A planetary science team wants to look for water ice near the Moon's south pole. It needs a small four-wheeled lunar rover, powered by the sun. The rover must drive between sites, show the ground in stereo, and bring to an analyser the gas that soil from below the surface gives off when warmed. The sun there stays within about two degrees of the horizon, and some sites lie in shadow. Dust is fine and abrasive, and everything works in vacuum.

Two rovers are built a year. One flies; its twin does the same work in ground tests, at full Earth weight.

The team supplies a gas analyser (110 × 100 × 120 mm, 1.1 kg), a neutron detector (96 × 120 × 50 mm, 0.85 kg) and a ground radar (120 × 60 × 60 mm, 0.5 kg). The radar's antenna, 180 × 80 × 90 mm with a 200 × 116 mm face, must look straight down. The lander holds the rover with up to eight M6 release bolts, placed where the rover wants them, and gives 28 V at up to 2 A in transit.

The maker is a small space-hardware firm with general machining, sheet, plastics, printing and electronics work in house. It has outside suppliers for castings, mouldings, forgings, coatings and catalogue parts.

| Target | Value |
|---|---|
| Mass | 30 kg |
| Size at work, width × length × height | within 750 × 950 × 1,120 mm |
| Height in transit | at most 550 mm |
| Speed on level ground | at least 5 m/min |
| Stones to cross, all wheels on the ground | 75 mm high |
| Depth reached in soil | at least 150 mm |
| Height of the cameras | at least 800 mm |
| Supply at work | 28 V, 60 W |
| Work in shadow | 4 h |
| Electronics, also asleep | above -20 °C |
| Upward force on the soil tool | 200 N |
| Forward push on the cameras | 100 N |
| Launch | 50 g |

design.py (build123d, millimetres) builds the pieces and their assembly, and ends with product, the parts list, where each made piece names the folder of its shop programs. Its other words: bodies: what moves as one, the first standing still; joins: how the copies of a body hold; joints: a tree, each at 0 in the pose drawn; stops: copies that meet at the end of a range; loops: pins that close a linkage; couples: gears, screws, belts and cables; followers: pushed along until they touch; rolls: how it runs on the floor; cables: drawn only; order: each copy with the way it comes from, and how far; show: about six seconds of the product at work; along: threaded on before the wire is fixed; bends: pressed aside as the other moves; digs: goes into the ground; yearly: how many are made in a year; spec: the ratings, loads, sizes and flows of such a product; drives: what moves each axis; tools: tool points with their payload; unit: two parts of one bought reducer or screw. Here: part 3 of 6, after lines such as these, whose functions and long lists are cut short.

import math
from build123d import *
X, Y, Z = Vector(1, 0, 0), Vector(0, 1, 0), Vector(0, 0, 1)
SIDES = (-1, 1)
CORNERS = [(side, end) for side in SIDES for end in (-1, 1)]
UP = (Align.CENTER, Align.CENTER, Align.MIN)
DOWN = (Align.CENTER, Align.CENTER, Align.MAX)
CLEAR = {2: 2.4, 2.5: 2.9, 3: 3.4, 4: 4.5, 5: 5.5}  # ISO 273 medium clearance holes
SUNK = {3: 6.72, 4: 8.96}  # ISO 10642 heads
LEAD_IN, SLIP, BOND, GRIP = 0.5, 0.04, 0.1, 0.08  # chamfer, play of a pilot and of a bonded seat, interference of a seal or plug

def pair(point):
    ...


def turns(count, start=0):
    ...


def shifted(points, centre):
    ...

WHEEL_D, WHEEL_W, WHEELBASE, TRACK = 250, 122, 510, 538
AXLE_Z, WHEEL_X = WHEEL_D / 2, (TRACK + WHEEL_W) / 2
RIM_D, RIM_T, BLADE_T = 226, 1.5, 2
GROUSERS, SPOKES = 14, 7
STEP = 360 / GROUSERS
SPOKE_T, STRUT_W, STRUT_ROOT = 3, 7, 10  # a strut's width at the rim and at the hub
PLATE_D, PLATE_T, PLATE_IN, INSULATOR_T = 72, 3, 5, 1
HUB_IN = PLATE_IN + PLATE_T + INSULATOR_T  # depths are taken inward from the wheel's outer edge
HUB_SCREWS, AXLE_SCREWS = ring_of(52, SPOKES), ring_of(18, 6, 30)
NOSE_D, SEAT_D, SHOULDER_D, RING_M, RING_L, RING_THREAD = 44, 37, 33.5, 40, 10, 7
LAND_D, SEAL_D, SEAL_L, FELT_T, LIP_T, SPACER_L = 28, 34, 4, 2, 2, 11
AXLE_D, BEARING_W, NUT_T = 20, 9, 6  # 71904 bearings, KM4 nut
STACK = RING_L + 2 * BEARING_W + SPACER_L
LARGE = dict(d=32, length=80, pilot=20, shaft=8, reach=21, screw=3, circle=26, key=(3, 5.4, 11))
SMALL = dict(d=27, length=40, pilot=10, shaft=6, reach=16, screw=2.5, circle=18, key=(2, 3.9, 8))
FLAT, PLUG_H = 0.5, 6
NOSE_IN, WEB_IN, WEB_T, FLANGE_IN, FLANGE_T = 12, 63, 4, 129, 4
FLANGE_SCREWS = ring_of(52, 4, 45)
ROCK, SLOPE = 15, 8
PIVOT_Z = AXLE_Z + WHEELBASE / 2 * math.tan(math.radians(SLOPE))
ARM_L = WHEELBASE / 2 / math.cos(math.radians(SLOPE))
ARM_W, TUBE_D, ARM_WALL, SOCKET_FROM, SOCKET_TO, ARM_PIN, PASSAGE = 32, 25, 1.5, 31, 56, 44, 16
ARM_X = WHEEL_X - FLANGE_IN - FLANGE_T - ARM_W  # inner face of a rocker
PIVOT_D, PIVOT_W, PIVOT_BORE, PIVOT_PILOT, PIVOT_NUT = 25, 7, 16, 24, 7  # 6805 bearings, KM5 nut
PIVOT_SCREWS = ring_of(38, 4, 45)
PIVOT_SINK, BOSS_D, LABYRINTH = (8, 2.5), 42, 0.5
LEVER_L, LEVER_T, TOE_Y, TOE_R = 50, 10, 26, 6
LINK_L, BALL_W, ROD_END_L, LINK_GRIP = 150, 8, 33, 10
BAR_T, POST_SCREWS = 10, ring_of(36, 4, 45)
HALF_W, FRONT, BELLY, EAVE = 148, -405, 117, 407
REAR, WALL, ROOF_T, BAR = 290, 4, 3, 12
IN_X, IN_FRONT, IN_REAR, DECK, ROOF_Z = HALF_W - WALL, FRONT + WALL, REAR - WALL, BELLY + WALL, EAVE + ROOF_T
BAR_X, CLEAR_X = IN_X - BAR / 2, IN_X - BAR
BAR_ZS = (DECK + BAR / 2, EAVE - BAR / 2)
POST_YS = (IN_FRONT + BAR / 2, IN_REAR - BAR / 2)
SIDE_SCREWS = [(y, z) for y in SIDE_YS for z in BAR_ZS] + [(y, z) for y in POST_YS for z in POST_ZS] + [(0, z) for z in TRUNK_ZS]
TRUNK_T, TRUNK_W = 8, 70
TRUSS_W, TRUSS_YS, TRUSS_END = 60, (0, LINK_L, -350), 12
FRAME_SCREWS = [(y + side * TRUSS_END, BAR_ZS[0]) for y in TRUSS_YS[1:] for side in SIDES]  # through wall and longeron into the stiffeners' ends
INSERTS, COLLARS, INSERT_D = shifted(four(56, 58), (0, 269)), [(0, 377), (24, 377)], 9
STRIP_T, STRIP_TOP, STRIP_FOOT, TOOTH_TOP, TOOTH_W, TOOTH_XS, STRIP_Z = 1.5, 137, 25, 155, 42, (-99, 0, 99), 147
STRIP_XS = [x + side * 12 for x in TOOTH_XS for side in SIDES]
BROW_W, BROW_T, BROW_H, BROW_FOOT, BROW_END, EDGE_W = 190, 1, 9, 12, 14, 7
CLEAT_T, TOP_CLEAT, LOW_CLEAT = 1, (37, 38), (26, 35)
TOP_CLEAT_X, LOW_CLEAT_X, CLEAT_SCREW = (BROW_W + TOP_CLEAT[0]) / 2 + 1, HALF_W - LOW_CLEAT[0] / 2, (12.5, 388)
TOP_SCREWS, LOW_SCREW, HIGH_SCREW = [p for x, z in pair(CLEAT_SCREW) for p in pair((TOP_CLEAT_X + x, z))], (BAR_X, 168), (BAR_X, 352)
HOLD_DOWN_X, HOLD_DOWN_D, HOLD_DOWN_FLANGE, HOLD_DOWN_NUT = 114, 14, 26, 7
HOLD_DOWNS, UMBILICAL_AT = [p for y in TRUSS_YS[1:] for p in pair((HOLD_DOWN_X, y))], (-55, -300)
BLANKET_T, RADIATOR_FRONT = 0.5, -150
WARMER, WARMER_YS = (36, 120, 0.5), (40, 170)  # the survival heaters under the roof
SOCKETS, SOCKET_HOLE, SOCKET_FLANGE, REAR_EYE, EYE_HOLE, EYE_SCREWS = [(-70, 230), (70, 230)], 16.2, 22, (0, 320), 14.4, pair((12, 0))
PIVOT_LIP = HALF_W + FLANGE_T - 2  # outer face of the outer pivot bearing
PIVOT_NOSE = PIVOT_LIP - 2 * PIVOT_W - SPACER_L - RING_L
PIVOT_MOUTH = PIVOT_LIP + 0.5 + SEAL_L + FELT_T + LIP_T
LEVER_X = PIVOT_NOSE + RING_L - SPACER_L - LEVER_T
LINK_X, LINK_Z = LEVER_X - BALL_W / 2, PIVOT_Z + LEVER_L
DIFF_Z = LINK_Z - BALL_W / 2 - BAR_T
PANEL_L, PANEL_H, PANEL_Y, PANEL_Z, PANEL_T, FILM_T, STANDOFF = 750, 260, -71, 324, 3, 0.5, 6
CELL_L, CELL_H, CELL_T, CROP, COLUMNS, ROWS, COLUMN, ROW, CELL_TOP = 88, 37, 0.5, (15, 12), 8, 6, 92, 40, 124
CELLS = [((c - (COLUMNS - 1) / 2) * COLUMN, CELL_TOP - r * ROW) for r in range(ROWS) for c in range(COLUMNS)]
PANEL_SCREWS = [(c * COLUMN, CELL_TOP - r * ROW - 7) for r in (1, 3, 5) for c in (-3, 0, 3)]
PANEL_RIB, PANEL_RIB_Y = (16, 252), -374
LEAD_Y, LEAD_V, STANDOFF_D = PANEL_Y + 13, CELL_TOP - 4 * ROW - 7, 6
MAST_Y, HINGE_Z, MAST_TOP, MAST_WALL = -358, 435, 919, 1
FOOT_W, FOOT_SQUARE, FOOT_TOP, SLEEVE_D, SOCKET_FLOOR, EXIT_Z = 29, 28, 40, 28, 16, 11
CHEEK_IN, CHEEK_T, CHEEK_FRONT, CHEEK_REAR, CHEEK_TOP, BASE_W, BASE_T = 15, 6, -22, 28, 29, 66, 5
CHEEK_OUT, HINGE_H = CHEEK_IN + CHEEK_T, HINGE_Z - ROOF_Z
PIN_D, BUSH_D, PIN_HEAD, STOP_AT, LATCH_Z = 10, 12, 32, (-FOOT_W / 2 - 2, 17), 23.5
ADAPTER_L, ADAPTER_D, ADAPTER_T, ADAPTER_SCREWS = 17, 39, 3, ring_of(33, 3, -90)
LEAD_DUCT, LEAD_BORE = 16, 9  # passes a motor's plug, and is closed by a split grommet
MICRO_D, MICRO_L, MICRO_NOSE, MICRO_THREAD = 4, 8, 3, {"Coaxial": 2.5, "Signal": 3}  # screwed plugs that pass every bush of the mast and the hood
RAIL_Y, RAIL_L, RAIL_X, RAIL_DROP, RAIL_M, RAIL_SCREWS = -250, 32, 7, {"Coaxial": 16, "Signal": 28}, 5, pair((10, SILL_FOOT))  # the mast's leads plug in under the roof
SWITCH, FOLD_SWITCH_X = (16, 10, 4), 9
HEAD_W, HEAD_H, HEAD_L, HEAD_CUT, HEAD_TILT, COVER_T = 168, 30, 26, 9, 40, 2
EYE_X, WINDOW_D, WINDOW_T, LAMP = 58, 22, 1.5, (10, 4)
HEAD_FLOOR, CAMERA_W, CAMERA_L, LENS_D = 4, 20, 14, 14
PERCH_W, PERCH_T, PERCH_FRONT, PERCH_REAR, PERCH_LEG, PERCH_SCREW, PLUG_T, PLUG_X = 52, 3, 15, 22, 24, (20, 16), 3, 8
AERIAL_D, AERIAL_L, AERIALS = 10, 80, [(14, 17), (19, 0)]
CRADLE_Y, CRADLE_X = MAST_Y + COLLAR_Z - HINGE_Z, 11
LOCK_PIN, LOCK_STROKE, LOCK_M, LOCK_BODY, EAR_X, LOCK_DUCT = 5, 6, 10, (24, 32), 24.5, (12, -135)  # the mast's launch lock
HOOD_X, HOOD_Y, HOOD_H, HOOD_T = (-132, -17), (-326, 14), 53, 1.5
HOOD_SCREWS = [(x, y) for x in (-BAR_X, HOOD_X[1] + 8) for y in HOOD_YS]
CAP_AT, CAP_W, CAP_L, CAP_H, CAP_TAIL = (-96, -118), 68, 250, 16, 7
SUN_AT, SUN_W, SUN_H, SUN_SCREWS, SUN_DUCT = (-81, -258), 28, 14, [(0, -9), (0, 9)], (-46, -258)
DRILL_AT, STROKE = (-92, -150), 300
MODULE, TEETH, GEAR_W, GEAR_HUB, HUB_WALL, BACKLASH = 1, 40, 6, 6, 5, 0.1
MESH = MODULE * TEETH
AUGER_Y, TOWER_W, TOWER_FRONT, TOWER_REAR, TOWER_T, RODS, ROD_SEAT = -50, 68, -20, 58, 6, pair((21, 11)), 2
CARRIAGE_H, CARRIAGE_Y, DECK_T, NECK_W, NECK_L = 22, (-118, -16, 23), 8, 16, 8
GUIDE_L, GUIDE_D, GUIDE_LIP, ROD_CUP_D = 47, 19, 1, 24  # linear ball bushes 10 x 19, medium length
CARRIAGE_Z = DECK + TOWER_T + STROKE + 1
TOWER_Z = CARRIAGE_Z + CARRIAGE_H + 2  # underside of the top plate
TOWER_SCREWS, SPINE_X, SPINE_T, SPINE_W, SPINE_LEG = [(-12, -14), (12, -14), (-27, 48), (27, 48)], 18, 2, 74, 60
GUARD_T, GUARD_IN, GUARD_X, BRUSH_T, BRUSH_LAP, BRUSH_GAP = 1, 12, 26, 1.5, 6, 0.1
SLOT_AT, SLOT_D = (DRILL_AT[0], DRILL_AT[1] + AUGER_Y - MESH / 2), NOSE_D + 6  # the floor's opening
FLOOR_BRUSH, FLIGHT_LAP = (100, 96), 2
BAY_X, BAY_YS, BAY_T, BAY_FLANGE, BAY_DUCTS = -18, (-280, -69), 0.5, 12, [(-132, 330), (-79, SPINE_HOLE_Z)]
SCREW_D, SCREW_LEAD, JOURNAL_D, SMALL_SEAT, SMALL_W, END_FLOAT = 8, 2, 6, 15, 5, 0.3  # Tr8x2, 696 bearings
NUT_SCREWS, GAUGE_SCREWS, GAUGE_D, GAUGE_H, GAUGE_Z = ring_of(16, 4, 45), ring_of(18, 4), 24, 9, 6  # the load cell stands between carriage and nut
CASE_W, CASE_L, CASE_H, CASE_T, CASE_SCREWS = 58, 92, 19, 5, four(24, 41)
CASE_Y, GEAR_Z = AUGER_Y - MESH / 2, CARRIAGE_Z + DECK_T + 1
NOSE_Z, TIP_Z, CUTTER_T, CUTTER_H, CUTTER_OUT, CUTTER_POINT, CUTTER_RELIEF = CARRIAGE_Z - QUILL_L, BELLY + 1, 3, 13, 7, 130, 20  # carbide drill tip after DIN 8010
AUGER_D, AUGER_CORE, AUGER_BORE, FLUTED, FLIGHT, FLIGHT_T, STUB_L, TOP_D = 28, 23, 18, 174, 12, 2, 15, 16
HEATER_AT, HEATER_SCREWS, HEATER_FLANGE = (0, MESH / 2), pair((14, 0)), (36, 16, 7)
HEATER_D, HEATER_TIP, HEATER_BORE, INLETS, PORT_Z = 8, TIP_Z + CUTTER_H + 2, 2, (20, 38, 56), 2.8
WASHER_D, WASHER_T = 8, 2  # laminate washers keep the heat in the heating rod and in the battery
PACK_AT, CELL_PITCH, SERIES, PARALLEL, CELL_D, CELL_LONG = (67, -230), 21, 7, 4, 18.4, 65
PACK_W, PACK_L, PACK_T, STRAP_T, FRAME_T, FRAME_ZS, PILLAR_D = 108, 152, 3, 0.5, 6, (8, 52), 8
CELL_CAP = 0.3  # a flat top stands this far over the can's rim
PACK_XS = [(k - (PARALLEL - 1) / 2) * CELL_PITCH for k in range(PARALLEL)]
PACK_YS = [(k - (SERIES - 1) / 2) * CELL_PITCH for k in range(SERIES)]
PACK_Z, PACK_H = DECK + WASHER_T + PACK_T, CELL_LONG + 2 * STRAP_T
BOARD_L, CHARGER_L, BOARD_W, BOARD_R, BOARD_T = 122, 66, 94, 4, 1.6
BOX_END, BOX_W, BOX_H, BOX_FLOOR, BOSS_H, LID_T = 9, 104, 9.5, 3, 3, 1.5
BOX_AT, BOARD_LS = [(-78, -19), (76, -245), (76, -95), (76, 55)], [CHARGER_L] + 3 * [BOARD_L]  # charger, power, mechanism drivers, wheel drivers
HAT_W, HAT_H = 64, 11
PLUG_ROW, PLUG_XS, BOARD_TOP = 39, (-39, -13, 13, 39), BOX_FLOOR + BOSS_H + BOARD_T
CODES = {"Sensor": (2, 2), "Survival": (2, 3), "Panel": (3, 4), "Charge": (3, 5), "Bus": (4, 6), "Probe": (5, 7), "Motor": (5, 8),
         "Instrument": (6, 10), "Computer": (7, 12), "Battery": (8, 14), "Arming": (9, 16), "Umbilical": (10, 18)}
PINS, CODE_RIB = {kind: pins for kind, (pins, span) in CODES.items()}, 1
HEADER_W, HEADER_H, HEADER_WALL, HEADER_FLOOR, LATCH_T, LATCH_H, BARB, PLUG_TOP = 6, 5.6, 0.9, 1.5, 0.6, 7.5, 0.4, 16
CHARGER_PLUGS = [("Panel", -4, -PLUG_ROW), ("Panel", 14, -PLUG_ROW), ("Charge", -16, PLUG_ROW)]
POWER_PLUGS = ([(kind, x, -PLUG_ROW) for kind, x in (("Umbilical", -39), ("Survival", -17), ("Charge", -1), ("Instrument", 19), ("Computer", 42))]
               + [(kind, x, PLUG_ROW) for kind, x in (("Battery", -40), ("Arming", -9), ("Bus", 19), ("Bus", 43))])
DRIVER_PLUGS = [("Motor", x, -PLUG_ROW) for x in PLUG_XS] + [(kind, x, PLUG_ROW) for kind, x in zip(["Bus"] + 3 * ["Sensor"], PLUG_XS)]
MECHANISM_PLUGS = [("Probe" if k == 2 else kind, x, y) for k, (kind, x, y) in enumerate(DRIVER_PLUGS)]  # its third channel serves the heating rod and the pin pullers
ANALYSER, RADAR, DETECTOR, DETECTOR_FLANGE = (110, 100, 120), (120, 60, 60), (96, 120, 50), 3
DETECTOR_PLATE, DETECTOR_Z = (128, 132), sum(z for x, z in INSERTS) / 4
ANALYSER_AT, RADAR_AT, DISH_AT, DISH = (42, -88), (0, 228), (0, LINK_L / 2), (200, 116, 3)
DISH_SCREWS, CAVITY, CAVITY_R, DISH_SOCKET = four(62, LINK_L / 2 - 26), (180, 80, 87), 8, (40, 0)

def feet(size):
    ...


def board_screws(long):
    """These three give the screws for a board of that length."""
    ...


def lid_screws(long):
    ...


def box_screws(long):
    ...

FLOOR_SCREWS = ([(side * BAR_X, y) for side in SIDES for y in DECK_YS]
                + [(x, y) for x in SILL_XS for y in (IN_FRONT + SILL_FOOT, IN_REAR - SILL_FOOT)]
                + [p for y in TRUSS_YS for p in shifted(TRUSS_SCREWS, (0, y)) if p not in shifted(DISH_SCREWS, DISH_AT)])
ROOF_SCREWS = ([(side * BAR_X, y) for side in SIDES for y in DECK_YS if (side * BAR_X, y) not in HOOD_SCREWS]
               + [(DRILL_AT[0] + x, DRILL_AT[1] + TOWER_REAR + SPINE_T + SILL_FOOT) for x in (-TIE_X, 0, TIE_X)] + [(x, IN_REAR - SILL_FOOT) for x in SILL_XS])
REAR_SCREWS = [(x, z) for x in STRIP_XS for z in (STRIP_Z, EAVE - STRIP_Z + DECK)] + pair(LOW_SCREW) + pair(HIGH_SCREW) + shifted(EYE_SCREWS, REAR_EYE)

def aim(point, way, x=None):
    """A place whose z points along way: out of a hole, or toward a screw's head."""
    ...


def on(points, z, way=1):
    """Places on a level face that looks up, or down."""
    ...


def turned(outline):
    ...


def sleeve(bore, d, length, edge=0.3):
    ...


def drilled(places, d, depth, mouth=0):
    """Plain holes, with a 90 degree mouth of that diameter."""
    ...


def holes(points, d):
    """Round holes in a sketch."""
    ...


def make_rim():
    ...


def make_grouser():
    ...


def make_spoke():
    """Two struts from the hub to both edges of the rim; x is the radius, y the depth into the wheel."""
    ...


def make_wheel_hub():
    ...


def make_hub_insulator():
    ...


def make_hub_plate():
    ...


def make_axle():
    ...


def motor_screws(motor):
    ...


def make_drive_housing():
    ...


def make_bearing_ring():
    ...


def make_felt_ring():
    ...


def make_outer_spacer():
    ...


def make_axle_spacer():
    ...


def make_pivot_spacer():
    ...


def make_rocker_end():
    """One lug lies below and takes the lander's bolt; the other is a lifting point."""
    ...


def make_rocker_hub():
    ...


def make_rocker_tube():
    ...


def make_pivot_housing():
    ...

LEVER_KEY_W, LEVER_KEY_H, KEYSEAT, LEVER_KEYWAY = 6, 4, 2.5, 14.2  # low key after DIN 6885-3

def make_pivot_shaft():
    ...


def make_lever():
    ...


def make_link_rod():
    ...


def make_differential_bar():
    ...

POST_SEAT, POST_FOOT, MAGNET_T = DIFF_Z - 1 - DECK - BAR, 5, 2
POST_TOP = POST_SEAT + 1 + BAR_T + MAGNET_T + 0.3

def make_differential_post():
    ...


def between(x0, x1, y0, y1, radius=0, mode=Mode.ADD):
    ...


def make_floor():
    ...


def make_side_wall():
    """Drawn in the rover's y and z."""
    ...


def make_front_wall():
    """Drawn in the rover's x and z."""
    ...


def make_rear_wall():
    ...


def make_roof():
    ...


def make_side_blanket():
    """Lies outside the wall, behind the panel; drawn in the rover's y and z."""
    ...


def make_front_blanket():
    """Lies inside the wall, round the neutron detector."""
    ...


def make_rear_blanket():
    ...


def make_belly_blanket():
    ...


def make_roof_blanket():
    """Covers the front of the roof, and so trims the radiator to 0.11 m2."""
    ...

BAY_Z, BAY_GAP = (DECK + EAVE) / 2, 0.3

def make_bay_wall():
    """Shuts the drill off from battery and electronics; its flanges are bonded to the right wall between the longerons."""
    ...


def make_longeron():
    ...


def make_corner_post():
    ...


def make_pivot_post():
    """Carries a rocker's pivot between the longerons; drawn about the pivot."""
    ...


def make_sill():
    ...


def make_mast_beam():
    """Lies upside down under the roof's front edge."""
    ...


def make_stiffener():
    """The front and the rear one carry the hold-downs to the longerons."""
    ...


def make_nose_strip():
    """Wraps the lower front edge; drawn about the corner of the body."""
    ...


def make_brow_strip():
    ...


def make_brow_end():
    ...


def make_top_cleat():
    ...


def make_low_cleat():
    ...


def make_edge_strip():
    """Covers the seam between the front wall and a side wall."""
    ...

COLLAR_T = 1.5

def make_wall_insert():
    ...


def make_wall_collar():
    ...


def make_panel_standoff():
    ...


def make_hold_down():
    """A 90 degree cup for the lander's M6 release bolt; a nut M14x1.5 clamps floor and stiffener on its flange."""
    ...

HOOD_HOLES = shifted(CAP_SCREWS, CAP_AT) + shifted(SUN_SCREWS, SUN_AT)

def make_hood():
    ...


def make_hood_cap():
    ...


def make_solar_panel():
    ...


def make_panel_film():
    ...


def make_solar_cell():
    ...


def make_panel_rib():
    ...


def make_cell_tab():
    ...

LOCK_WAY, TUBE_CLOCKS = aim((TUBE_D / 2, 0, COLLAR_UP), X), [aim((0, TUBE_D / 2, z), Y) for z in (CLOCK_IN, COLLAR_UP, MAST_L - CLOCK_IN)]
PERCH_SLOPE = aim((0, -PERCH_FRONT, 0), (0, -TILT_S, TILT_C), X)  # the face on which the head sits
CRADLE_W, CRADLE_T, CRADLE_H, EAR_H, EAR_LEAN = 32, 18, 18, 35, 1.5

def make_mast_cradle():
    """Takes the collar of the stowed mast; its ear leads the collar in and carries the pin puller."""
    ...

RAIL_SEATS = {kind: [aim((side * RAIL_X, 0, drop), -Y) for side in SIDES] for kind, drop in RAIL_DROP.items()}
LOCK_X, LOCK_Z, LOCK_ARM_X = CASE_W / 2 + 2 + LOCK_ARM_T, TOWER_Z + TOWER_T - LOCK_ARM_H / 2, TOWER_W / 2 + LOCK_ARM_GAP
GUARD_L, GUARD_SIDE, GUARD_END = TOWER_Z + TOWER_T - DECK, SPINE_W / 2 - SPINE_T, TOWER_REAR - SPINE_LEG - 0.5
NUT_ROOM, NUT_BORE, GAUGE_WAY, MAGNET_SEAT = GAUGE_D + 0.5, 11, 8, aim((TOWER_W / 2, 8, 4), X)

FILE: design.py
def board_box(long):
    with BuildPart() as box:
        with BuildSketch():
            RectangleRounded(long + 2 * BOX_END, BOX_W, 3)
        extrude(amount=BOX_H)
        with BuildSketch(Plane.XY.offset(BOX_FLOOR + BOSS_H)):
            RectangleRounded(long + 4, BOARD_W + 5, 5.5)
        extrude(amount=BOX_H, mode=Mode.SUBTRACT)
        with BuildSketch(Plane.XY.offset(BOX_FLOOR)) as well:  # leaves a ledge for the board in each corner
            Rectangle(long + 4, BOARD_W - 20)
            Rectangle(long - 20, BOARD_W + 5)
            fillet([v for v in well.vertices() if abs(v.X) > long / 2 or abs(v.Y) > BOARD_W / 2], 5.5)
        extrude(amount=BOSS_H, mode=Mode.SUBTRACT)
        drilled(on(board_screws(long), BOX_FLOOR + BOSS_H), 3, BOX_FLOOR + BOSS_H)
        drilled(on(box_screws(long) + lid_screws(long), BOX_H), 3, BOX_H)
    return box.part


def make_board_box():
    return board_box(BOARD_L)


def make_charger_box():
    return board_box(CHARGER_L)


def header_length(kind):
    return 2 * PINS[kind] + 4.1


def box_lid(long, headers):
    """A hat over the board's parts; the headers stand out of close windows in its brim, where fingers reach their plugs."""
    with BuildPart() as lid:
        with BuildSketch():
            RectangleRounded(long + 2 * BOX_END, BOX_W, 3)
            holes(lid_screws(long), CLEAR[3])
            for kind, x, y in headers:
                with Locations((x, y)):
                    RectangleRounded(header_length(kind) + 1.6, HEADER_W + 1.6, 1.6, mode=Mode.SUBTRACT)
        extrude(amount=LID_T)
        with BuildSketch():
            RectangleRounded(long + 4 + 2 * LID_T, HAT_W, 5.5 + LID_T)
        extrude(amount=HAT_H)
        with BuildSketch():
            RectangleRounded(long + 4, HAT_W - 2 * LID_T, 5.5)
        extrude(amount=HAT_H - LID_T, mode=Mode.SUBTRACT)
    return lid.part


def make_charger_lid():
    return box_lid(CHARGER_L, CHARGER_PLUGS)


def make_power_lid():
    return box_lid(BOARD_L, POWER_PLUGS)


def make_driver_lid():
    return box_lid(BOARD_L, DRIVER_PLUGS)


def bare_board(long):
    with BuildPart() as board:
        with BuildSketch():
            RectangleRounded(long, BOARD_W, BOARD_R)
            holes(board_screws(long), 3.2)
        extrude(amount=BOARD_T)
    return board.part


def make_charger_board():
    return bare_board(CHARGER_L)


def make_power_board():
    return bare_board(BOARD_L)


def make_driver_board():
    return bare_board(BOARD_L)


# ---------------------------------------------------------------- bought parts

def screw(m, length, head, key, socket):
    """head: the outline of the head from the shank outward and up; the origin is the face that bears."""
    with BuildPart() as part:
        add(turned([(0, -length), (m, -length, 0.12 * m), *head, (0, head[-1][1])]))
        with BuildSketch(Plane.XY.offset(head[-1][1])):
            RegularPolygon(key / 2, 6, major_radius=False)
        extrude(amount=-socket, mode=Mode.SUBTRACT)
    return part.part


def cap_screw(m, length):  # ISO 4762
    d, key = {2: (3.8, 1.5), 2.5: (4.5, 2), 3: (5.5, 2.5), 4: (7, 3), 5: (8.5, 4)}[m]
    return screw(m, length, [(m, 0), (d, 0), (d, m, 0.1 * m)], key, 0.55 * m)


def button_screw(m, length):  # ISO 7380
    d, high, key = {2.5: (4.7, 1.4, 1.5), 3: (5.7, 1.65, 2), 4: (7.6, 2.2, 2.5), 5: (9.5, 2.75, 3)}[m]
    return screw(m, length, [(m, 0), (d, 0), (d, 0.15 * high), (0.8 * d, 0.62 * high), (0.45 * d, high)], key, 0.6 * high)


def sunk_screw(m, length):  # ISO 10642
    return screw(m, length, [(m, (m - SUNK[m]) / 2), (SUNK[m], 0)], {3: 2, 4: 2.5}[m], 0.44 * m)


def set_screw(m, length):  # ISO 4026
    return screw(m, length, [(m, 0)], m / 2, 0.4 * length)


def hexagon_nut(m, across, high):
    with BuildPart() as nut:
        with BuildSketch():
            RegularPolygon(across / 2, 6, major_radius=False)
            holes([(0, 0)], m)
        extrude(amount=high)
    return nut.part


def lock_nut(m, d, high):  # DIN 981
    with BuildPart() as nut:
        add(turned([(m, 0), (m + 6, 0), (d, 1.5), (d, high, 0.3), (m, high)]))
        with PolarLocations(d / 2, 4):
            Box(4, 4, 2 * high, mode=Mode.SUBTRACT)
    return nut.part


def dowel(d, length):  # ISO 2338
    return turned([(0, 0), (d, 0, 0.1 * d), (d, length, 0.1 * d), (0, length)])


def inner_ring(bore, land, wide):
    return turned([(bore, 0, 0.3), (land, 0), (land, wide), (bore, wide, 0.3)])


def outer_ring(land, d, wide):
    """With its balls and cage, which lie a little below the faces."""
    lip = (land + d) / 2
    return turned([(land + 0.4, 0.3), (lip, 0.3), (lip, 0), (d, 0, 0.3), (d, wide, 0.3), (lip, wide), (lip, wide - 0.3), (land + 0.4, wide - 0.3)])


def lip_seal(shaft, d, wide):
    """A PTFE lip in a stainless case, which shrinks no more than its seat and so keeps its grip in the cold."""
    return turned([(d + GRIP, 0), (d + GRIP, wide), (shaft + 2, wide), (shaft, 1), (shaft, 0.4), (shaft + 0.8, 0.4), (shaft + 2.6, wide - 1), (d - 1.6, wide - 1), (d - 1.6, 0)])


def ball_bush():
    """Its balls and end seals lie a little below the faces."""
    seal = GUIDE_D - 4
    return turned([(PIN_D + SLIP, 0.5), (seal, 0.5), (seal, 0), (GUIDE_D, 0, 0.4), (GUIDE_D, GUIDE_L, 0.4), (seal, GUIDE_L), (seal, GUIDE_L - 0.5), (PIN_D + SLIP, GUIDE_L - 0.5)])


def flanged_bush(length):
    return turned([(PIN_D, 1, 0.3), (18, 1), (18, 0), (BUSH_D, 0), (BUSH_D, 1 - length, 0.4), (PIN_D, 1 - length)])


def grommet(hole, bore, sheet):
    return turned([(bore, -1.5), (hole + 3, -1.5, 0.5), (hole + 3, 0), (hole, 0), (hole, sheet), (hole + 3, sheet), (hole + 3, sheet + 1.5, 0.5), (bore, sheet + 1.5)])


def split_grommet(hole, bore, sheet):
    """Goes round a lead after its plug has passed the hole."""
    with BuildPart() as part:
        add(grommet(hole, bore, sheet))
        Box(hole, 0.3, 4 * (sheet + 2), align=(Align.MIN, Align.CENTER, Align.CENTER), mode=Mode.SUBTRACT)
    return part.part


def cable_bush(hole, wall, length):
    """Lines a hole from z = 0 inward."""
    return turned([(hole - 2 * wall, 0, 0.2), (hole - BOND, 0), (hole - BOND, -length, 0.2), (hole - 2 * wall, -length)])


def gearmotor(motor, plug=True):
    """Planetary gearhead, flat brushless motor and Hall board; the face lies on z = 0, the lead leaves toward +x."""
    d, length, seam = motor["d"], motor["length"], 16 - motor["length"]
    with BuildPart() as case:
        add(turned([(0, -length), (d, -length, 1), (d, seam - 0.5), (d - 1, seam - 0.5), (d - 1, seam), (d, seam), (d, 0, 0.4),
                    (motor["pilot"], 0), (motor["pilot"], 2, 0.3), (motor["shaft"] + 0.1, 2), (motor["shaft"] + 0.1, -5), (motor["shaft"] + 4.1, -5), (motor["shaft"] + 4.1, -8), (0, -8)]))
        drilled(on(motor_screws(motor), 0), motor["screw"], 7)
        if plug:
            with Locations((0, 0, -length)):
                Box(10, 16, PLUG_H, align=DOWN)
    return case.part


def motor_shaft(motor, keyed=False):
    d, reach = motor["shaft"], motor["reach"]
    with BuildPart() as shaft:
        add(turned([(0, -7.95), (d + 4, -7.95), (d + 4, -5.05), (d, -5.05), (d, reach, 0.4), (0, reach)]))  # with the last planet carrier
        with Locations((d / 2, 0, reach - 2 if keyed else reach)):
            if keyed:
                wide, top, long = motor["key"]
                Box(2 * top - d - 0.2, wide, long, align=DOWN)
            else:
                Box(2 * FLAT, d, reach - 5, align=DOWN, mode=Mode.SUBTRACT)
    return shaft.part


BALL_D = 11.1


def rod_end_eye():
    """The ball's bore runs along y, the M5 stud points down."""
    with BuildPart() as eye:
        Cylinder(9, 6, rotation=(90, 0, 0))
        add(turned([(0, -7), (5.8, -7), (5.6, -10), (5, -13), (5, -ROD_END_L, 0.5), (0, -ROD_END_L)]))
        Sphere(BALL_D / 2 + 0.03, mode=Mode.SUBTRACT)
    return eye.part


def rod_end_ball():
    with BuildPart() as ball:
        Sphere(BALL_D / 2)
        Box(BALL_D, BALL_W, BALL_D, mode=Mode.INTERSECT)
        Cylinder(2.5, BALL_W, rotation=(90, 0, 0), mode=Mode.SUBTRACT)
    return ball.part


PLUNGER_L, PLUNGER_BALL, PLUNGER_OUT, PLUNGER_X, PLUNGER_PRESSED = 12, 3, 0.9, FOOT_W / 2 + 0.2, 0.22


def plunger_body():
    return turned([(0, -PLUNGER_L), (5, -PLUNGER_L, 0.4), (5, 0, 0.4), (2.92, 0), (2.92, -0.18), (3.1, -0.18), (3.1, -7.4), (0, -7.4)])


def plunger_ball():
    with BuildPart() as ball:
        with Locations((0, 0, PLUNGER_OUT - PLUNGER_PRESSED - PLUNGER_BALL / 2)):
            Sphere(PLUNGER_BALL / 2)
    return ball.part


LOCK_NOSE = 8


def pin_puller():
    """Its shoulder lies on z = 0, and its threaded nose points down."""
    (d, length), bore = LOCK_BODY, LOCK_PIN + SLIP
    return turned([(bore, -LOCK_NOSE), (LOCK_M, -LOCK_NOSE, 0.8), (LOCK_M, 0), (d, 0, 0.5), (d, length, 1), (0, length), (0, 8 + LOCK_STROKE), (10.2, 8 + LOCK_STROKE), (10.2, 4), (bore, 4)])


def lock_pin():
    """Drawn pulled."""
    return turned([(0, -LOCK_NOSE - 1), (LOCK_PIN, -LOCK_NOSE - 1, 0.8), (LOCK_PIN, 4 + LOCK_STROKE), (10, 4 + LOCK_STROKE), (10, 8 + LOCK_STROKE), (0, 8 + LOCK_STROKE)])


SCREW_L = TOWER_Z - DECK - TOWER_T
FEED_GEAR_Z = TOWER_Z + TOWER_T + 1


def lead_screw():
    top = SCREW_L + TOWER_T + 1 + GEAR_HUB + GEAR_W
    with BuildPart() as part:
        add(turned([(0, -SMALL_W), (JOURNAL_D, -SMALL_W, 0.4), (JOURNAL_D, 0), (SCREW_D, 0), (SCREW_D, SCREW_L - END_FLOAT), (JOURNAL_D, SCREW_L - END_FLOAT),
                    (JOURNAL_D, top, 0.4), (0, top)]))
        with Locations((JOURNAL_D / 2, 0, top)):
            Box(2 * FLAT, JOURNAL_D, GEAR_HUB + GEAR_W, align=DOWN, mode=Mode.SUBTRACT)
    return part.part


NUT_FLANGE = 3.5


def lead_nut():
    with BuildPart() as nut:
        add(turned([(SCREW_D + 0.1, -11.5), (10.2, -11.5, 0.3), (10.2, 0), (22, 0), (22, NUT_FLANGE), (SCREW_D + 0.1, NUT_FLANGE)]))
        drilled(on(NUT_SCREWS, NUT_FLANGE), CLEAR[3], NUT_FLANGE)
    return nut.part


def load_cell():
    with BuildPart() as cell:
        add(turned(sleeve(10.6, GAUGE_D, GAUGE_H)))
        drilled(on(NUT_SCREWS, GAUGE_H), 3, 5.5)
        drilled(on(GAUGE_SCREWS, 0, -1), 3, 5)
    return cell.part


def floor_brush():
    """Two opposed rows of bristles close the floor's opening. They are trimmed to sweep the auger's flight, and bend down to let quill and motor pass."""
    with BuildPart() as brush:
        with BuildSketch():
            Rectangle(*FLOOR_BRUSH)
            Rectangle(2 * BRUSH_GAP, MESH + SLOT_D, mode=Mode.SUBTRACT)
            holes([(0, MESH / 2)], AUGER_D - 2 * FLIGHT_LAP)
        extrude(amount=BRUSH_T / 2, both=True)
    return brush.part


def cutter():
    """A flat drill tip that stands on its point; each lip is relieved behind its edge."""
    slope = 90 - CUTTER_POINT / 2
    with BuildPart() as tip:
        Box(AUGER_D, CUTTER_T, CUTTER_H, align=UP)
        for turn in turns(2):
            split(bisect_by=Plane(turn * Pos(0, -CUTTER_T / 2) * Rot(Y=-slope) * Rot(X=CUTTER_RELIEF)), keep=Keep.TOP)
    return tip.part


HEATER_Z = CARRIAGE_Z + DECK_T + CASE_H + WASHER_T
HEATER_L, GAS_PORT = HEATER_Z - HEATER_TIP, aim((0, -HEATER_FLANGE[1] / 2, PORT_Z), -Y, X)


def heating_rod():
    """Gas enters at sintered inlets near the tip and rises through the bore to the port in its head; all of that way is heated. Port and lead point to -y."""
    with BuildPart() as rod:
        with BuildSketch():
            RectangleRounded(*HEATER_FLANGE[:2], 4)
            holes(HEATER_SCREWS, CLEAR[3])
        extrude(amount=HEATER_FLANGE[2])
        add(turned([(0, 0), (HEATER_D, 0), (HEATER_D, 6 - HEATER_L), (0, -HEATER_L)]))
        drilled(on([(0, 0)], PORT_Z + HEATER_BORE), HEATER_BORE, PORT_Z + 2 * HEATER_BORE + HEATER_L - INLETS[0])
        drilled([aim((HEATER_D / 2, 0, z - HEATER_L), X) for z in INLETS], HEATER_BORE - 0.5, HEATER_D)
        drilled([GAS_PORT], HEATER_BORE - 0.5, HEATER_FLANGE[1] / 2)
        drilled([GAS_PORT], 3, 5)
    return rod.part


FITTING_L = 6


def gas_fitting():
    with BuildPart() as fitting:
        add(hexagon_nut(1, 5, FITTING_L))
        add(turned([(1, 0), (3, 0), (3, -4, 0.3), (1, -4)]))
    return fitting.part


CLIP_AT, CLIP_T = (SPINE_W / 2, -7, 307), 6
CLIP_WAYS = {"gas": (42, 3), "heater": (48, 2), "motor": (54, 3)}  # each lead's x and diameter


def lead_clip():
    with BuildPart() as clip:
        with BuildSketch():
            between(0, 22, -5, 5)
            between(0, 3, 5, 19)  # the foot by which it is bonded
            for x, d in CLIP_WAYS.values():
                holes([(x - CLIP_AT[0], 0)], d)
                between(x - CLIP_AT[0] - 0.3 * d, x - CLIP_AT[0] + 0.3 * d, -5, 0, mode=Mode.SUBTRACT)
        extrude(amount=CLIP_T)
    return clip.part


def module(size, screws=None):
    """A boxed unit that stands on z = 0, with M3 threads underneath and a socket toward -x."""
    wide, long, high = size
    with BuildPart() as unit:
        with BuildSketch():
            RectangleRounded(wide, long, 3)
        extrude(amount=high)
        chamfer(unit.edges().group_by(Axis.Z)[-1], 1)
        drilled(on(screws or feet(size), 0, -1), 3, 8)
        with Locations((-wide / 2, 0, high - 8)):
            Box(8, min(36, long - 14), 8)
    return unit.part


SUN_SOCKET = aim((-SUN_W / 2 - 4, 0, SUN_H - 8), -X)


def sun_sensor():
    with BuildPart() as unit:
        add(module((SUN_W, SUN_W, SUN_H), SUN_SCREWS))
        drilled([SUN_SOCKET], MICRO_THREAD["Signal"], MICRO_NOSE + 1)
    return unit.part


def micro_plug(kind):
    """Its shoulder lies on z = 0, and its threaded nose points down."""
    m = MICRO_THREAD[kind]
    return turned([(0, -MICRO_NOSE), (m, -MICRO_NOSE, 0.3), (m, 0), (MICRO_D, 0), (MICRO_D, MICRO_L, 0.5), (0, MICRO_L)])


RAIL_FLANGE, RAIL_STUD = 2, 7


def micro_socket(kind):
    with BuildPart() as socket:
        add(hexagon_nut(MICRO_THREAD[kind], 7, RAIL_FLANGE))
        add(turned([(0, 0), (RAIL_M, 0), (RAIL_M, -RAIL_STUD, 0.4), (0, -RAIL_STUD)]))
        drilled(on([(0, 0)], RAIL_FLANGE), MICRO_THREAD[kind], MICRO_NOSE + 1)
    return socket.part


THERMOSTAT = (16, 24, 5)


def survival_heater():
    with BuildPart() as heater:
        Box(*WARMER, align=UP)
        Box(*THERMOSTAT, align=UP)
    return heater.part

def neutron_detector():
    centred = shifted(INSERTS, (0, -DETECTOR_Z))
    with BuildPart() as unit:
        with BuildSketch():
            RectangleRounded(*DETECTOR_PLATE, 6)
            holes(centred, CLEAR[5])
        extrude(amount=DETECTOR_FLANGE)
        with BuildSketch():
            RectangleRounded(*DETECTOR[:2], 5)
        extrude(amount=DETECTOR[2])
        with Locations((0, 30, DETECTOR[2])):
            Box(24, 8, 8)
    return unit.part


def radar_antenna():
    """The bow-tie lies in the radome under the belly; behind it a shielded, absorber-lined cavity, a quarter wave deep, rises through the floor."""
    with BuildPart() as antenna:
        with BuildSketch():
            RectangleRounded(*DISH[:2], 8)
            holes(DISH_SCREWS, CLEAR[3])
        extrude(amount=-DISH[2])
        with BuildSketch():
            RectangleRounded(*CAVITY[:2], CAVITY_R)
        extrude(amount=CAVITY[2])
        with Locations((*DISH_SOCKET, CAVITY[2])):
            Cylinder(4, 10, align=UP)
    return antenna.part


def camera(screws, m, face):
    """The lens looks along -z from the body's front at z = 0."""
    with BuildPart() as unit:
        with BuildSketch():
            RectangleRounded(CAMERA_W + 12 * (not face), CAMERA_W, 3)
        extrude(amount=CAMERA_L)
        add(turned([(0, 0), (LENS_D, 0), (LENS_D, -10, 0.5), (10, -10), (8, -9), (0, -9.6)]))
        drilled(on(screws, face, 1 if face else -1), m, 6)
    return unit.part


def lamp():
    with BuildPart() as unit:
        with BuildSketch():
            SlotOverall(LAMP[0] - 0.2, LAMP[1] - 0.2)
        extrude(amount=HEAD_FLOOR)
        with Locations((0, 0, HEAD_FLOOR)):
            Box(16, 10, 4, align=UP)
    return unit.part


def aerial():
    return turned([(0, -8), (5, -8, 0.4), (5, 0), (AERIAL_D, 0), (AERIAL_D, AERIAL_L, 2), (0, AERIAL_L)])


def panel_socket(mouth):
    return turned([(0, -15), (16, -15, 0.8), (16, 0), (SOCKET_FLANGE, 0), (SOCKET_FLANGE, 4, 0.5), (mouth, 4), (mouth, -5), (0, -5)])


def safing_plug(m):
    return turned([(0, -4), (m, -4, 0.6), (m, 4), (m + 6, 4), (m + 6, 20, 1.5), (0, 20)])


def plug_nose(kind, play=0):
    """The part of a plug that enters its header, with the two ribs that code it."""
    with BuildSketch() as nose_section:
        Rectangle(header_length(kind) - 2 * LATCH_T - play, HEADER_W - 2 * HEADER_WALL - play)
        with Locations(*pair((CODES[kind][1] / 2, 0))):
            Rectangle(CODE_RIB - play, HEADER_W / 2, align=(Align.CENTER, Align.MIN))
    return nose_section.sketch


def board_header(kind):
    """A latch at each end hooks over the plug's shoulder."""
    end = header_length(kind) / 2
    with BuildPart() as header:
        Box(2 * end - 4 * LATCH_T, HEADER_W, HEADER_H, align=UP)
        Box(2 * end, HEADER_W, HEADER_FLOOR, align=UP)
        with BuildSketch(Plane.XY.offset(HEADER_FLOOR)):
            add(plug_nose(kind))
        extrude(amount=HEADER_H, mode=Mode.SUBTRACT)
        with BuildSketch(Plane.XZ):
            Polygon((end - LATCH_T, 0), (end, 0), (end, LATCH_H + 1.2), (end - LATCH_T, LATCH_H + 1.2), (end - LATCH_T - BARB - 0.05, LATCH_H), (end - LATCH_T, LATCH_H), align=None)
            mirror(about=Plane.YZ)
        extrude(amount=1.5, both=True)
    return header.part


def board_plug(kind):
    with BuildPart() as plug:
        with BuildSketch(Plane.XY.offset(HEADER_FLOOR)):
            add(plug_nose(kind, 0.1))
        extrude(amount=LATCH_H - HEADER_FLOOR - 0.05)
        with Locations((0, 0, HEADER_H + 0.2)):
            Box(header_length(kind) - 2 * (LATCH_T + BARB + 0.2), HEADER_W - 0.5, PLUG_TOP - HEADER_H - 0.2, align=UP)  # the potted back shell grips the cable
    return plug.part


def lithium_cell():
    return turned([(0, 0), (CELL_D, 0, 0.4), (CELL_D, CELL_LONG - CELL_CAP, 0.4), (7.5, CELL_LONG - CELL_CAP), (7.5, CELL_LONG), (0, CELL_LONG)])


def cell_ring():
    """Keeps the strap off the can's rim."""
    return turned([(9.5, CELL_LONG - CELL_CAP), (CELL_D - 0.4, CELL_LONG - CELL_CAP), (CELL_D - 0.4, CELL_LONG), (9.5, CELL_LONG)])


def disc(d, high):
    return turned([(0, 0), (d, 0), (d, high), (0, high)])


def block(*size):
    with BuildPart() as part:
        Box(*size, align=UP)
    return part.part


def gap_pad(long):
    return block(long - 6, HAT_W - 4, BOSS_H)


# ---------------------------------------------------------------- places

def arm_way(end):
    """From a wheel toward its rocker's pivot."""
    return Vector(0, -end * math.cos(math.radians(SLOPE)), math.sin(math.radians(SLOPE)))


def lift(z):
    return Pos(0, 0, z)


def spread(frames, places):
    return [frame * place for frame in frames for place in places]


FLIP = Rot(Y=180)
WHEELS = [aim((side * WHEEL_X, end * WHEELBASE / 2, AXLE_Z), X * side, -Z) for side, end in CORNERS]
DRIVES = [aim((side * WHEEL_X, end * WHEELBASE / 2, AXLE_Z), X * side, arm_way(end)) for side, end in CORNERS]
PIVOTS = [aim((0, 0, PIVOT_Z), X * side, Y * side) for side in SIDES]  # their z is the distance from the middle
ARM_ENDS = [drive * lift(ARM_X - WHEEL_X) for drive in DRIVES]
PANELS = [aim((side * (HALF_W + STANDOFF), PANEL_Y, PANEL_Z), X * side, Y * side) for side in SIDES]
FACE = aim((0, FRONT, 0), -Y, X)  # the front wall's outside, in x and z
BACK = aim((0, REAR, 0), Y, -X)
HINGE = Pos(0, MAST_Y, HINGE_Z)
PIN_AXIS = HINGE * aim((0, 0, 0), X, Y)
MAST_MOTOR = PIN_AXIS * lift(CHEEK_OUT + ADAPTER_L) * Rot(X=180)
PERCH = Pos(0, MAST_Y, MAST_TOP + PLUG_T + PERCH_T)
HEAD = PERCH * PERCH_SLOPE * aim((0, -HEAD_L - COVER_T, HEAD_H / 2), Y, -X)
DRILL = Pos(*DRILL_AT)
AUGER_AXIS, PINION_AXIS, FEED_AXIS = DRILL * Pos(0, AUGER_Y), DRILL * Pos(0, AUGER_Y - MESH), DRILL * Pos(0, MESH)
HALF_TOOTH = Rot(Z=180 / TEETH)
CASE = DRILL * Pos(0, CASE_Y, CARRIAGE_Z + DECK_T)
HEATER = AUGER_AXIS * lift(HEATER_Z)
SPINE = DRILL * Pos(0, TOWER_REAR, DECK)
SWITCHES = [DRILL * aim((SPINE_W / 2, 8, CARRIAGE_Z + MAGNET_SEAT.position.Z - travel), X, Y) for travel in (0, STROKE)]
PACK = Pos(*PACK_AT, PACK_Z)
BOXES = [aim((*at, EAVE), -Z, Y) for at in BOX_AT]
BOARD_PLUGS = (CHARGER_PLUGS, POWER_PLUGS, MECHANISM_PLUGS, DRIVER_PLUGS)
HEADERS = [(kind, box * Pos(x, y, BOARD_TOP)) for box, board in zip(BOXES, BOARD_PLUGS) for kind, x, y in board]
PLUGS = HEADERS[:-2]  # two of the wheel board's sensor headers stay free
PACK_CELLS = [PACK * aim((x, y, STRAP_T + CELL_LONG * (k % 2)), Z * (-1) ** k) for k, y in enumerate(PACK_YS) for x in PACK_XS]
GUARDS = [DRILL * lift(DECK + GUARD_L / 2) * turn for turn in (FLIP, Location())]
LOCKS = [aim((EAR_X, CRADLE_Y, HINGE_Z), X), AUGER_AXIS * aim((LOCK_X, 0, LOCK_Z), X)]  # the mast's and the drill's
TUBE, RAIL = HINGE * lift(SOCKET_FLOOR), Pos(0, RAIL_Y, EAVE) * FLIP
RAIL_SOCKETS = {kind: spread([RAIL], seats[::-1]) for kind, seats in RAIL_SEATS.items()}
CLOCKS = spread([TUBE], [place * lift(out) for place, out in zip(TUBE_CLOCKS, (1.8, 1.8, -0.2))])  # each pin ends just below the surface
FOLD_SWITCHES = [HINGE * aim((side * FOLD_SWITCH_X, 0, BASE_T - HINGE_H), Z, Y) for side in SIDES]
UMBILICAL = aim((*UMBILICAL_AT, BELLY), -Z)
DIFF = Pos(0, LINK_L)
HOOD_TOP = ROOF_Z + HOOD_H
SUN = aim((*SUN_AT, HOOD_TOP), Z, -X)
# The noses of the housings, with z pointing out of each: four wheels and the drill, then the two pivots
NOSES = [drive * lift(-NOSE_IN) for drive in DRIVES] + [AUGER_AXIS * lift(NOSE_Z) * FLIP]
PIVOT_NOSES = [pivot * lift(PIVOT_NOSE) * FLIP for pivot in PIVOTS]
MOUTHS = NOSES + [pivot * lift(PIVOT_MOUTH) for pivot in PIVOTS]  # where a shaft is sealed
EYES = [place for side in SIDES for place in (aim((side * LINK_X, 0, LINK_Z), -Y, Z), aim((side * LINK_X, LINK_L, LINK_Z), Y, -X))]
# Each gear, and the radius at which its set screw bears
GEARS = [(FEED_AXIS * lift(FEED_GEAR_Z) * HALF_TOOTH, SMALL["shaft"] / 2 - FLAT), (DRILL * lift(FEED_GEAR_Z), JOURNAL_D / 2 - FLAT),
         (PINION_AXIS * lift(GEAR_Z) * HALF_TOOTH, LARGE["shaft"] / 2), (AUGER_AXIS * lift(GEAR_Z), (TOP_D - SLIP) / 2)]


def copies(part, places):
    return [place * part for place in places]


def connectors(model, kind, places):
    return copies(model(kind), [place for other, place in places if other == kind])


if __name__ == "__main__":
    assembly = Compound(children=[
        lift(BELLY) * make_floor(),  # Floor-1
        *copies(make_side_wall(), [aim((x, 0, 0), X, Y) for x in (-HALF_W, IN_X)]),  # Side wall
        FACE * lift(-WALL) * make_front_wall(),  # Front wall-1
        BACK * lift(-WALL) * make_rear_wall(),  # Rear wall-1
        lift(EAVE) * make_roof(),  # Roof-1
        *copies(make_longeron(), [Pos(side * BAR_X, 0, z) for side in SIDES for z in BAR_ZS]),  # Longeron
        *copies(make_corner_post(), [Pos(side * BAR_X, y) for side in SIDES for y in POST_YS]),  # Corner post
        *copies(make_pivot_post(), spread(PIVOTS, [lift(IN_X - TRUNK_T)])),  # Pivot post
        *copies(make_sill(), [Pos(0, IN_FRONT, DECK), Pos(0, IN_REAR, DECK) * Rot(Z=180), Pos(0, IN_REAR, EAVE) * Rot(X=180)]),  # Sill
        Pos(0, IN_FRONT, EAVE) * FLIP * make_mast_beam(),  # Mast beam-1
        *copies(make_stiffener(), [Pos(0, y, DECK) for y in TRUSS_YS]),  # Stiffener
        Pos(0, FRONT, BELLY) * make_nose_strip(),  # Nose strip-1
        Pos(0, FRONT, ROOF_Z) * make_brow_strip(),  # Brow strip-1
        *copies(make_top_cleat(), [Pos(side * TOP_CLEAT_X, FRONT, ROOF_Z) for side in SIDES]),  # Top cleat
        *copies(make_brow_end(), [Pos(side * (HALF_W - BROW_END / 2), FRONT, ROOF_Z) for side in SIDES]),  # Brow end
        *copies(make_edge_strip(), [aim((side * HALF_W, FRONT + EDGE_W / 2, (BELLY + EAVE) / 2), X * side, Y) for side in SIDES]),  # Edge strip
        *copies(make_side_blanket(), [aim((x, 0, 0), X, Y) for x in (-HALF_W - BLANKET_T, HALF_W)]),  # Side blanket
        FACE * lift(-WALL - BLANKET_T) * make_front_blanket(),  # Front blanket-1
        BACK * make_rear_blanket(),  # Rear blanket-1
        lift(BELLY - BLANKET_T) * make_belly_blanket(),  # Belly blanket-1
        lift(ROOF_Z) * make_roof_blanket(),  # Roof blanket-1
        *copies(survival_heater(), on([(0, y) for y in WARMER_YS], EAVE, -1)),  # Survival heater
        lift(BAY_Z) * make_bay_wall(),  # Bay wall-1
        *copies(split_grommet(LEAD_DUCT, LEAD_BORE, BAY_T), [aim((BAY_X - BAY_T, y, z), X, Z) for y, z in BAY_DUCTS]),  # Bay grommet
        Pos(*SLOT_AT, BELLY - BRUSH_T / 2) * floor_brush(),  # Floor brush-1
        *copies(make_low_cleat(), [FACE * Pos(side * LOW_CLEAT_X, LOW_SCREW[1]) * Rot(Z=90 - 90 * side) for side in SIDES]),  # Low cleat
        *copies(make_wall_insert(), spread([FACE], on(INSERTS, 0))),  # Wall insert
        *copies(make_wall_collar(), spread([FACE], on(COLLARS, 0))),  # Wall collar
        *copies(make_hold_down(), on(HOLD_DOWNS, BELLY)),  # Hold-down
        *copies(hexagon_nut(HOLD_DOWN_D, 22, HOLD_DOWN_NUT), on(HOLD_DOWNS, DECK + BAR)),  # Hold-down nut
        *copies(button_screw(4, 25), [aim((side * HALF_W, y, z), X * side) for side in SIDES for y, z in FRAME_SCREWS]),  # Frame screw
        lift(ROOF_Z) * make_hood(),  # Hood-1
        Pos(*CAP_AT, HOOD_TOP) * make_hood_cap(),  # Hood cap-1
        aim((0, CRADLE_Y + CRADLE_T / 2, ROOF_Z), -Y, X) * make_mast_cradle(),  # Mast cradle-1
        *copies(pin_puller(), LOCKS),  # Pin puller
        *copies(lock_pin(), LOCKS),  # Lock pin
        Pos(*LOCK_DUCT, EAVE) * split_grommet(LEAD_DUCT, 3, ROOF_T),  # Lock grommet-1
        *copies(sunk_screw(3, 10), on(FLOOR_SCREWS, BELLY, -1)),  # Floor screw
        *copies(button_screw(3, 12), [aim((side * HALF_W, y, z), X * side) for side in SIDES for y, z in SIDE_SCREWS]),  # Side screw
        *copies(button_screw(2.5, 10), spread([FACE], on([(x, STRIP_Z) for x in STRIP_XS], STRIP_T) + on(TOP_SCREWS + pair(LOW_SCREW), CLEAT_T) + on(pair(HIGH_SCREW), 0))),  # Front screw
        *copies(sunk_screw(4, 12), spread([FACE], on(COLLARS, COLLAR_T))),  # Collar screw
        *copies(button_screw(2.5, 8), spread([BACK], on(REAR_SCREWS, 0))),  # Rear screw
        *copies(button_screw(3, 8), on(ROOF_SCREWS, ROOF_Z)),  # Roof screw
        *copies(button_screw(3, 10), on(HOOD_SCREWS[:2], ROOF_Z + HOOD_T)),  # Hood screw
        *copies(button_screw(3, 6), on(HOOD_SCREWS[2:], ROOF_Z + HOOD_T)),  # Short hood screw
        *copies(button_screw(3, 6), on(HOOD_HOLES, HOOD_TOP - HOOD_T, -1)),  # Hood cap screw
        *copies(button_screw(3, 8), on(pair((CRADLE_X, CRADLE_Y)), EAVE, -1)),  # Cradle screw

        *copies(make_panel_standoff(), spread(PANELS, on(PANEL_SCREWS, -STANDOFF))),  # Panel standoff
        *copies(make_solar_panel(), PANELS),  # Solar panel
        *copies(make_panel_film(), spread(PANELS, [lift(PANEL_T)])),  # Panel film
        *copies(make_panel_rib(), [panel * Pos(side * (PANEL_RIB_Y - PANEL_Y), 0, -PANEL_T) for side, panel in zip(SIDES, PANELS)]),  # Panel rib
        *copies(make_solar_cell(), spread(PANELS, on(CELLS, PANEL_T + FILM_T))),  # Solar cell
        *copies(make_cell_tab(), spread(PANELS, on(PANEL_SCREWS, PANEL_T + FILM_T + CELL_T))),  # Cell tab
        *copies(sunk_screw(3, 10), spread(PANELS, on(PANEL_SCREWS, PANEL_T))),  # Panel screw
        *copies(block(30, 18, 4), spread(PANELS, on([(0, LEAD_V)], 0, -1))),  # Panel terminal
        *copies(split_grommet(LEAD_DUCT, 4, WALL), [aim((side * IN_X, LEAD_Y, PANEL_Z + LEAD_V), X * side) for side in SIDES]),  # Wall grommet

        *copies(make_rim(), spread(WHEELS, [lift(-WHEEL_W / 2)])),  # Rim
        *copies(make_grouser(), spread(spread(WHEELS, turns(GROUSERS)), [aim((RIM_D / 2, BLADE_T / 2, -WHEEL_W / 2), -Y, X)])),  # Grouser
        *copies(make_spoke(), spread(spread(WHEELS, turns(SPOKES, STEP)), [aim((0, -SPOKE_T / 2, 0), Y, X)])),  # Spoke
        *copies(make_wheel_hub(), spread(WHEELS, [lift(-HUB_IN)])),  # Wheel hub
        *copies(make_hub_insulator(), spread(WHEELS, [lift(-HUB_IN)])),  # Hub insulator
        *copies(make_hub_plate(), spread(WHEELS, [lift(-PLATE_IN)])),  # Hub plate
        *copies(sunk_screw(3, 12), spread(WHEELS, on(HUB_SCREWS, -PLATE_IN))),  # Hub screw
        *copies(cap_screw(3, 8), spread(WHEELS, on(AXLE_SCREWS, -PLATE_IN))),  # Axle screw

        *copies(make_axle(), WHEELS),  # Axle
        *copies(make_drive_housing(), DRIVES),  # Drive housing
        *copies(gearmotor(LARGE), spread(DRIVES, [lift(-WEB_IN - WEB_T)])),  # Wheel motor
        *copies(motor_shaft(LARGE, keyed=True), spread(WHEELS, [lift(-WEB_IN - WEB_T)])),  # Wheel motor shaft
        *copies(cap_screw(3, 10), spread(DRIVES, on(motor_screws(LARGE), -WEB_IN))),  # Wheel motor screw
        *copies(cap_screw(4, 12), spread(DRIVES, on(FLANGE_SCREWS, -FLANGE_IN))),  # Drive screw
        *copies(make_bearing_ring(), NOSES + PIVOT_NOSES),  # Bearing ring
        *copies(make_felt_ring(), spread(MOUTHS, [lift(-LIP_T - FELT_T)])),  # Felt ring
        *copies(lip_seal(LAND_D, SEAL_D, SEAL_L), spread(MOUTHS, [lift(-LIP_T - FELT_T - SEAL_L)])),  # Lip seal
        *copies(inner_ring(AXLE_D, 25.5, BEARING_W), spread(NOSES, [lift(-RING_L - BEARING_W), lift(-STACK)])),  # Axle bearing inner
        *copies(outer_ring(25.5, SEAT_D, BEARING_W), spread(NOSES, [lift(-RING_L - BEARING_W), lift(-STACK)])),  # Axle bearing outer
        *copies(make_axle_spacer(), spread(NOSES, [lift(BEARING_W - STACK)])),  # Axle spacer
        *copies(make_outer_spacer(), spread(NOSES, [lift(BEARING_W - STACK)]) + spread(PIVOTS, [lift(PIVOT_LIP - PIVOT_W - SPACER_L)])),  # Outer spacer
        *copies(lock_nut(AXLE_D, 32, NUT_T), spread(NOSES, [lift(-STACK) * FLIP])),  # Axle nut

        *copies(make_rocker_hub(), spread(PIVOTS, [lift(ARM_X)])),  # Rocker hub
        *copies(make_rocker_end(), ARM_ENDS),  # Rocker end
        *copies(make_rocker_tube(), spread(ARM_ENDS, [aim((ARM_L / 2, 0, ARM_W / 2), X, Z)])),  # Rocker tube
        *copies(dowel(3, ARM_W - 2), spread(ARM_ENDS, [Pos(ARM_PIN, 0, 1), Pos(ARM_L - ARM_PIN, 0, 1)])),  # Rocker pin
        *copies(cap_screw(4, 35), spread(PIVOTS, on(PIVOT_SCREWS, ARM_X + ARM_W - PIVOT_SINK[1]))),  # Rocker screw
        *copies(make_pivot_shaft(), spread(PIVOTS, [lift(ARM_X)])),  # Pivot shaft
        *copies(make_pivot_housing(), spread(PIVOTS, [lift(HALF_W)])),  # Pivot housing
        *copies(cap_screw(4, 16), spread(PIVOTS, on(FLANGE_SCREWS, HALF_W + FLANGE_T))),  # Pivot screw
        *copies(inner_ring(PIVOT_D, 28.8, PIVOT_W), spread(PIVOTS, [lift(PIVOT_LIP - PIVOT_W), lift(PIVOT_NOSE + RING_L)])),  # Pivot bearing inner
        *copies(outer_ring(28.8, SEAT_D, PIVOT_W), spread(PIVOTS, [lift(PIVOT_LIP - PIVOT_W), lift(PIVOT_NOSE + RING_L)])),  # Pivot bearing outer
        *copies(make_pivot_spacer(), spread(PIVOTS, [lift(PIVOT_LIP - PIVOT_W - SPACER_L), lift(LEVER_X + LEVER_T)])),  # Pivot spacer
        *copies(make_lever(), spread(PIVOTS, [lift(LEVER_X)])),  # Lever
        *copies(block(LEVER_KEY_H, LEVER_KEY_W, LEVER_T), spread(PIVOTS, [Pos(PIVOT_D / 2 - KEYSEAT + LEVER_KEY_H / 2, 0, LEVER_X)])),  # Lever key
        *copies(lock_nut(PIVOT_D, 38, PIVOT_NUT), spread(PIVOTS, [lift(LEVER_X) * FLIP])),  # Pivot nut
        *copies(rod_end_eye(), EYES),  # Rod end eye
        *copies(rod_end_ball(), EYES),  # Rod end ball
        *copies(hexagon_nut(5, 8, 2.5), spread(EYES, [lift(LINK_GRIP - ROD_END_L)])),  # Link nut
        *copies(make_link_rod(), spread(EYES[::2], [lift(LINK_GRIP - ROD_END_L) * FLIP])),  # Link rod
        *copies(cap_screw(5, 16), [place for side in SIDES for place in (aim((side * (LEVER_X - BALL_W), 0, LINK_Z), X * -side), Pos(side * LINK_X, LINK_L, LINK_Z + BALL_W / 2))]),  # Link screw
        DIFF * lift(DECK + BAR) * make_differential_post(),  # Differential post-1
        *copies(cap_screw(4, 12), spread([DIFF], on(POST_SCREWS, DECK + BAR + POST_FOOT))),  # Post screw
        DIFF * lift(DIFF_Z) * make_differential_bar(),  # Differential bar-1
        DIFF * lift(DIFF_Z) * FLIP * flanged_bush(10),  # Bar bush-1
        DIFF * lift(DIFF_Z + BAR_T) * turned(sleeve(BUSH_D, 22, MAGNET_T, 0.2)),  # Bar magnet-1
        DIFF * lift(DECK + BAR + POST_TOP) * turned(sleeve(CLEAR[4], 26, 6)),  # Angle sensor-1
        DIFF * lift(DECK + BAR + POST_TOP + 6) * cap_screw(4, 12),  # Sensor screw-1
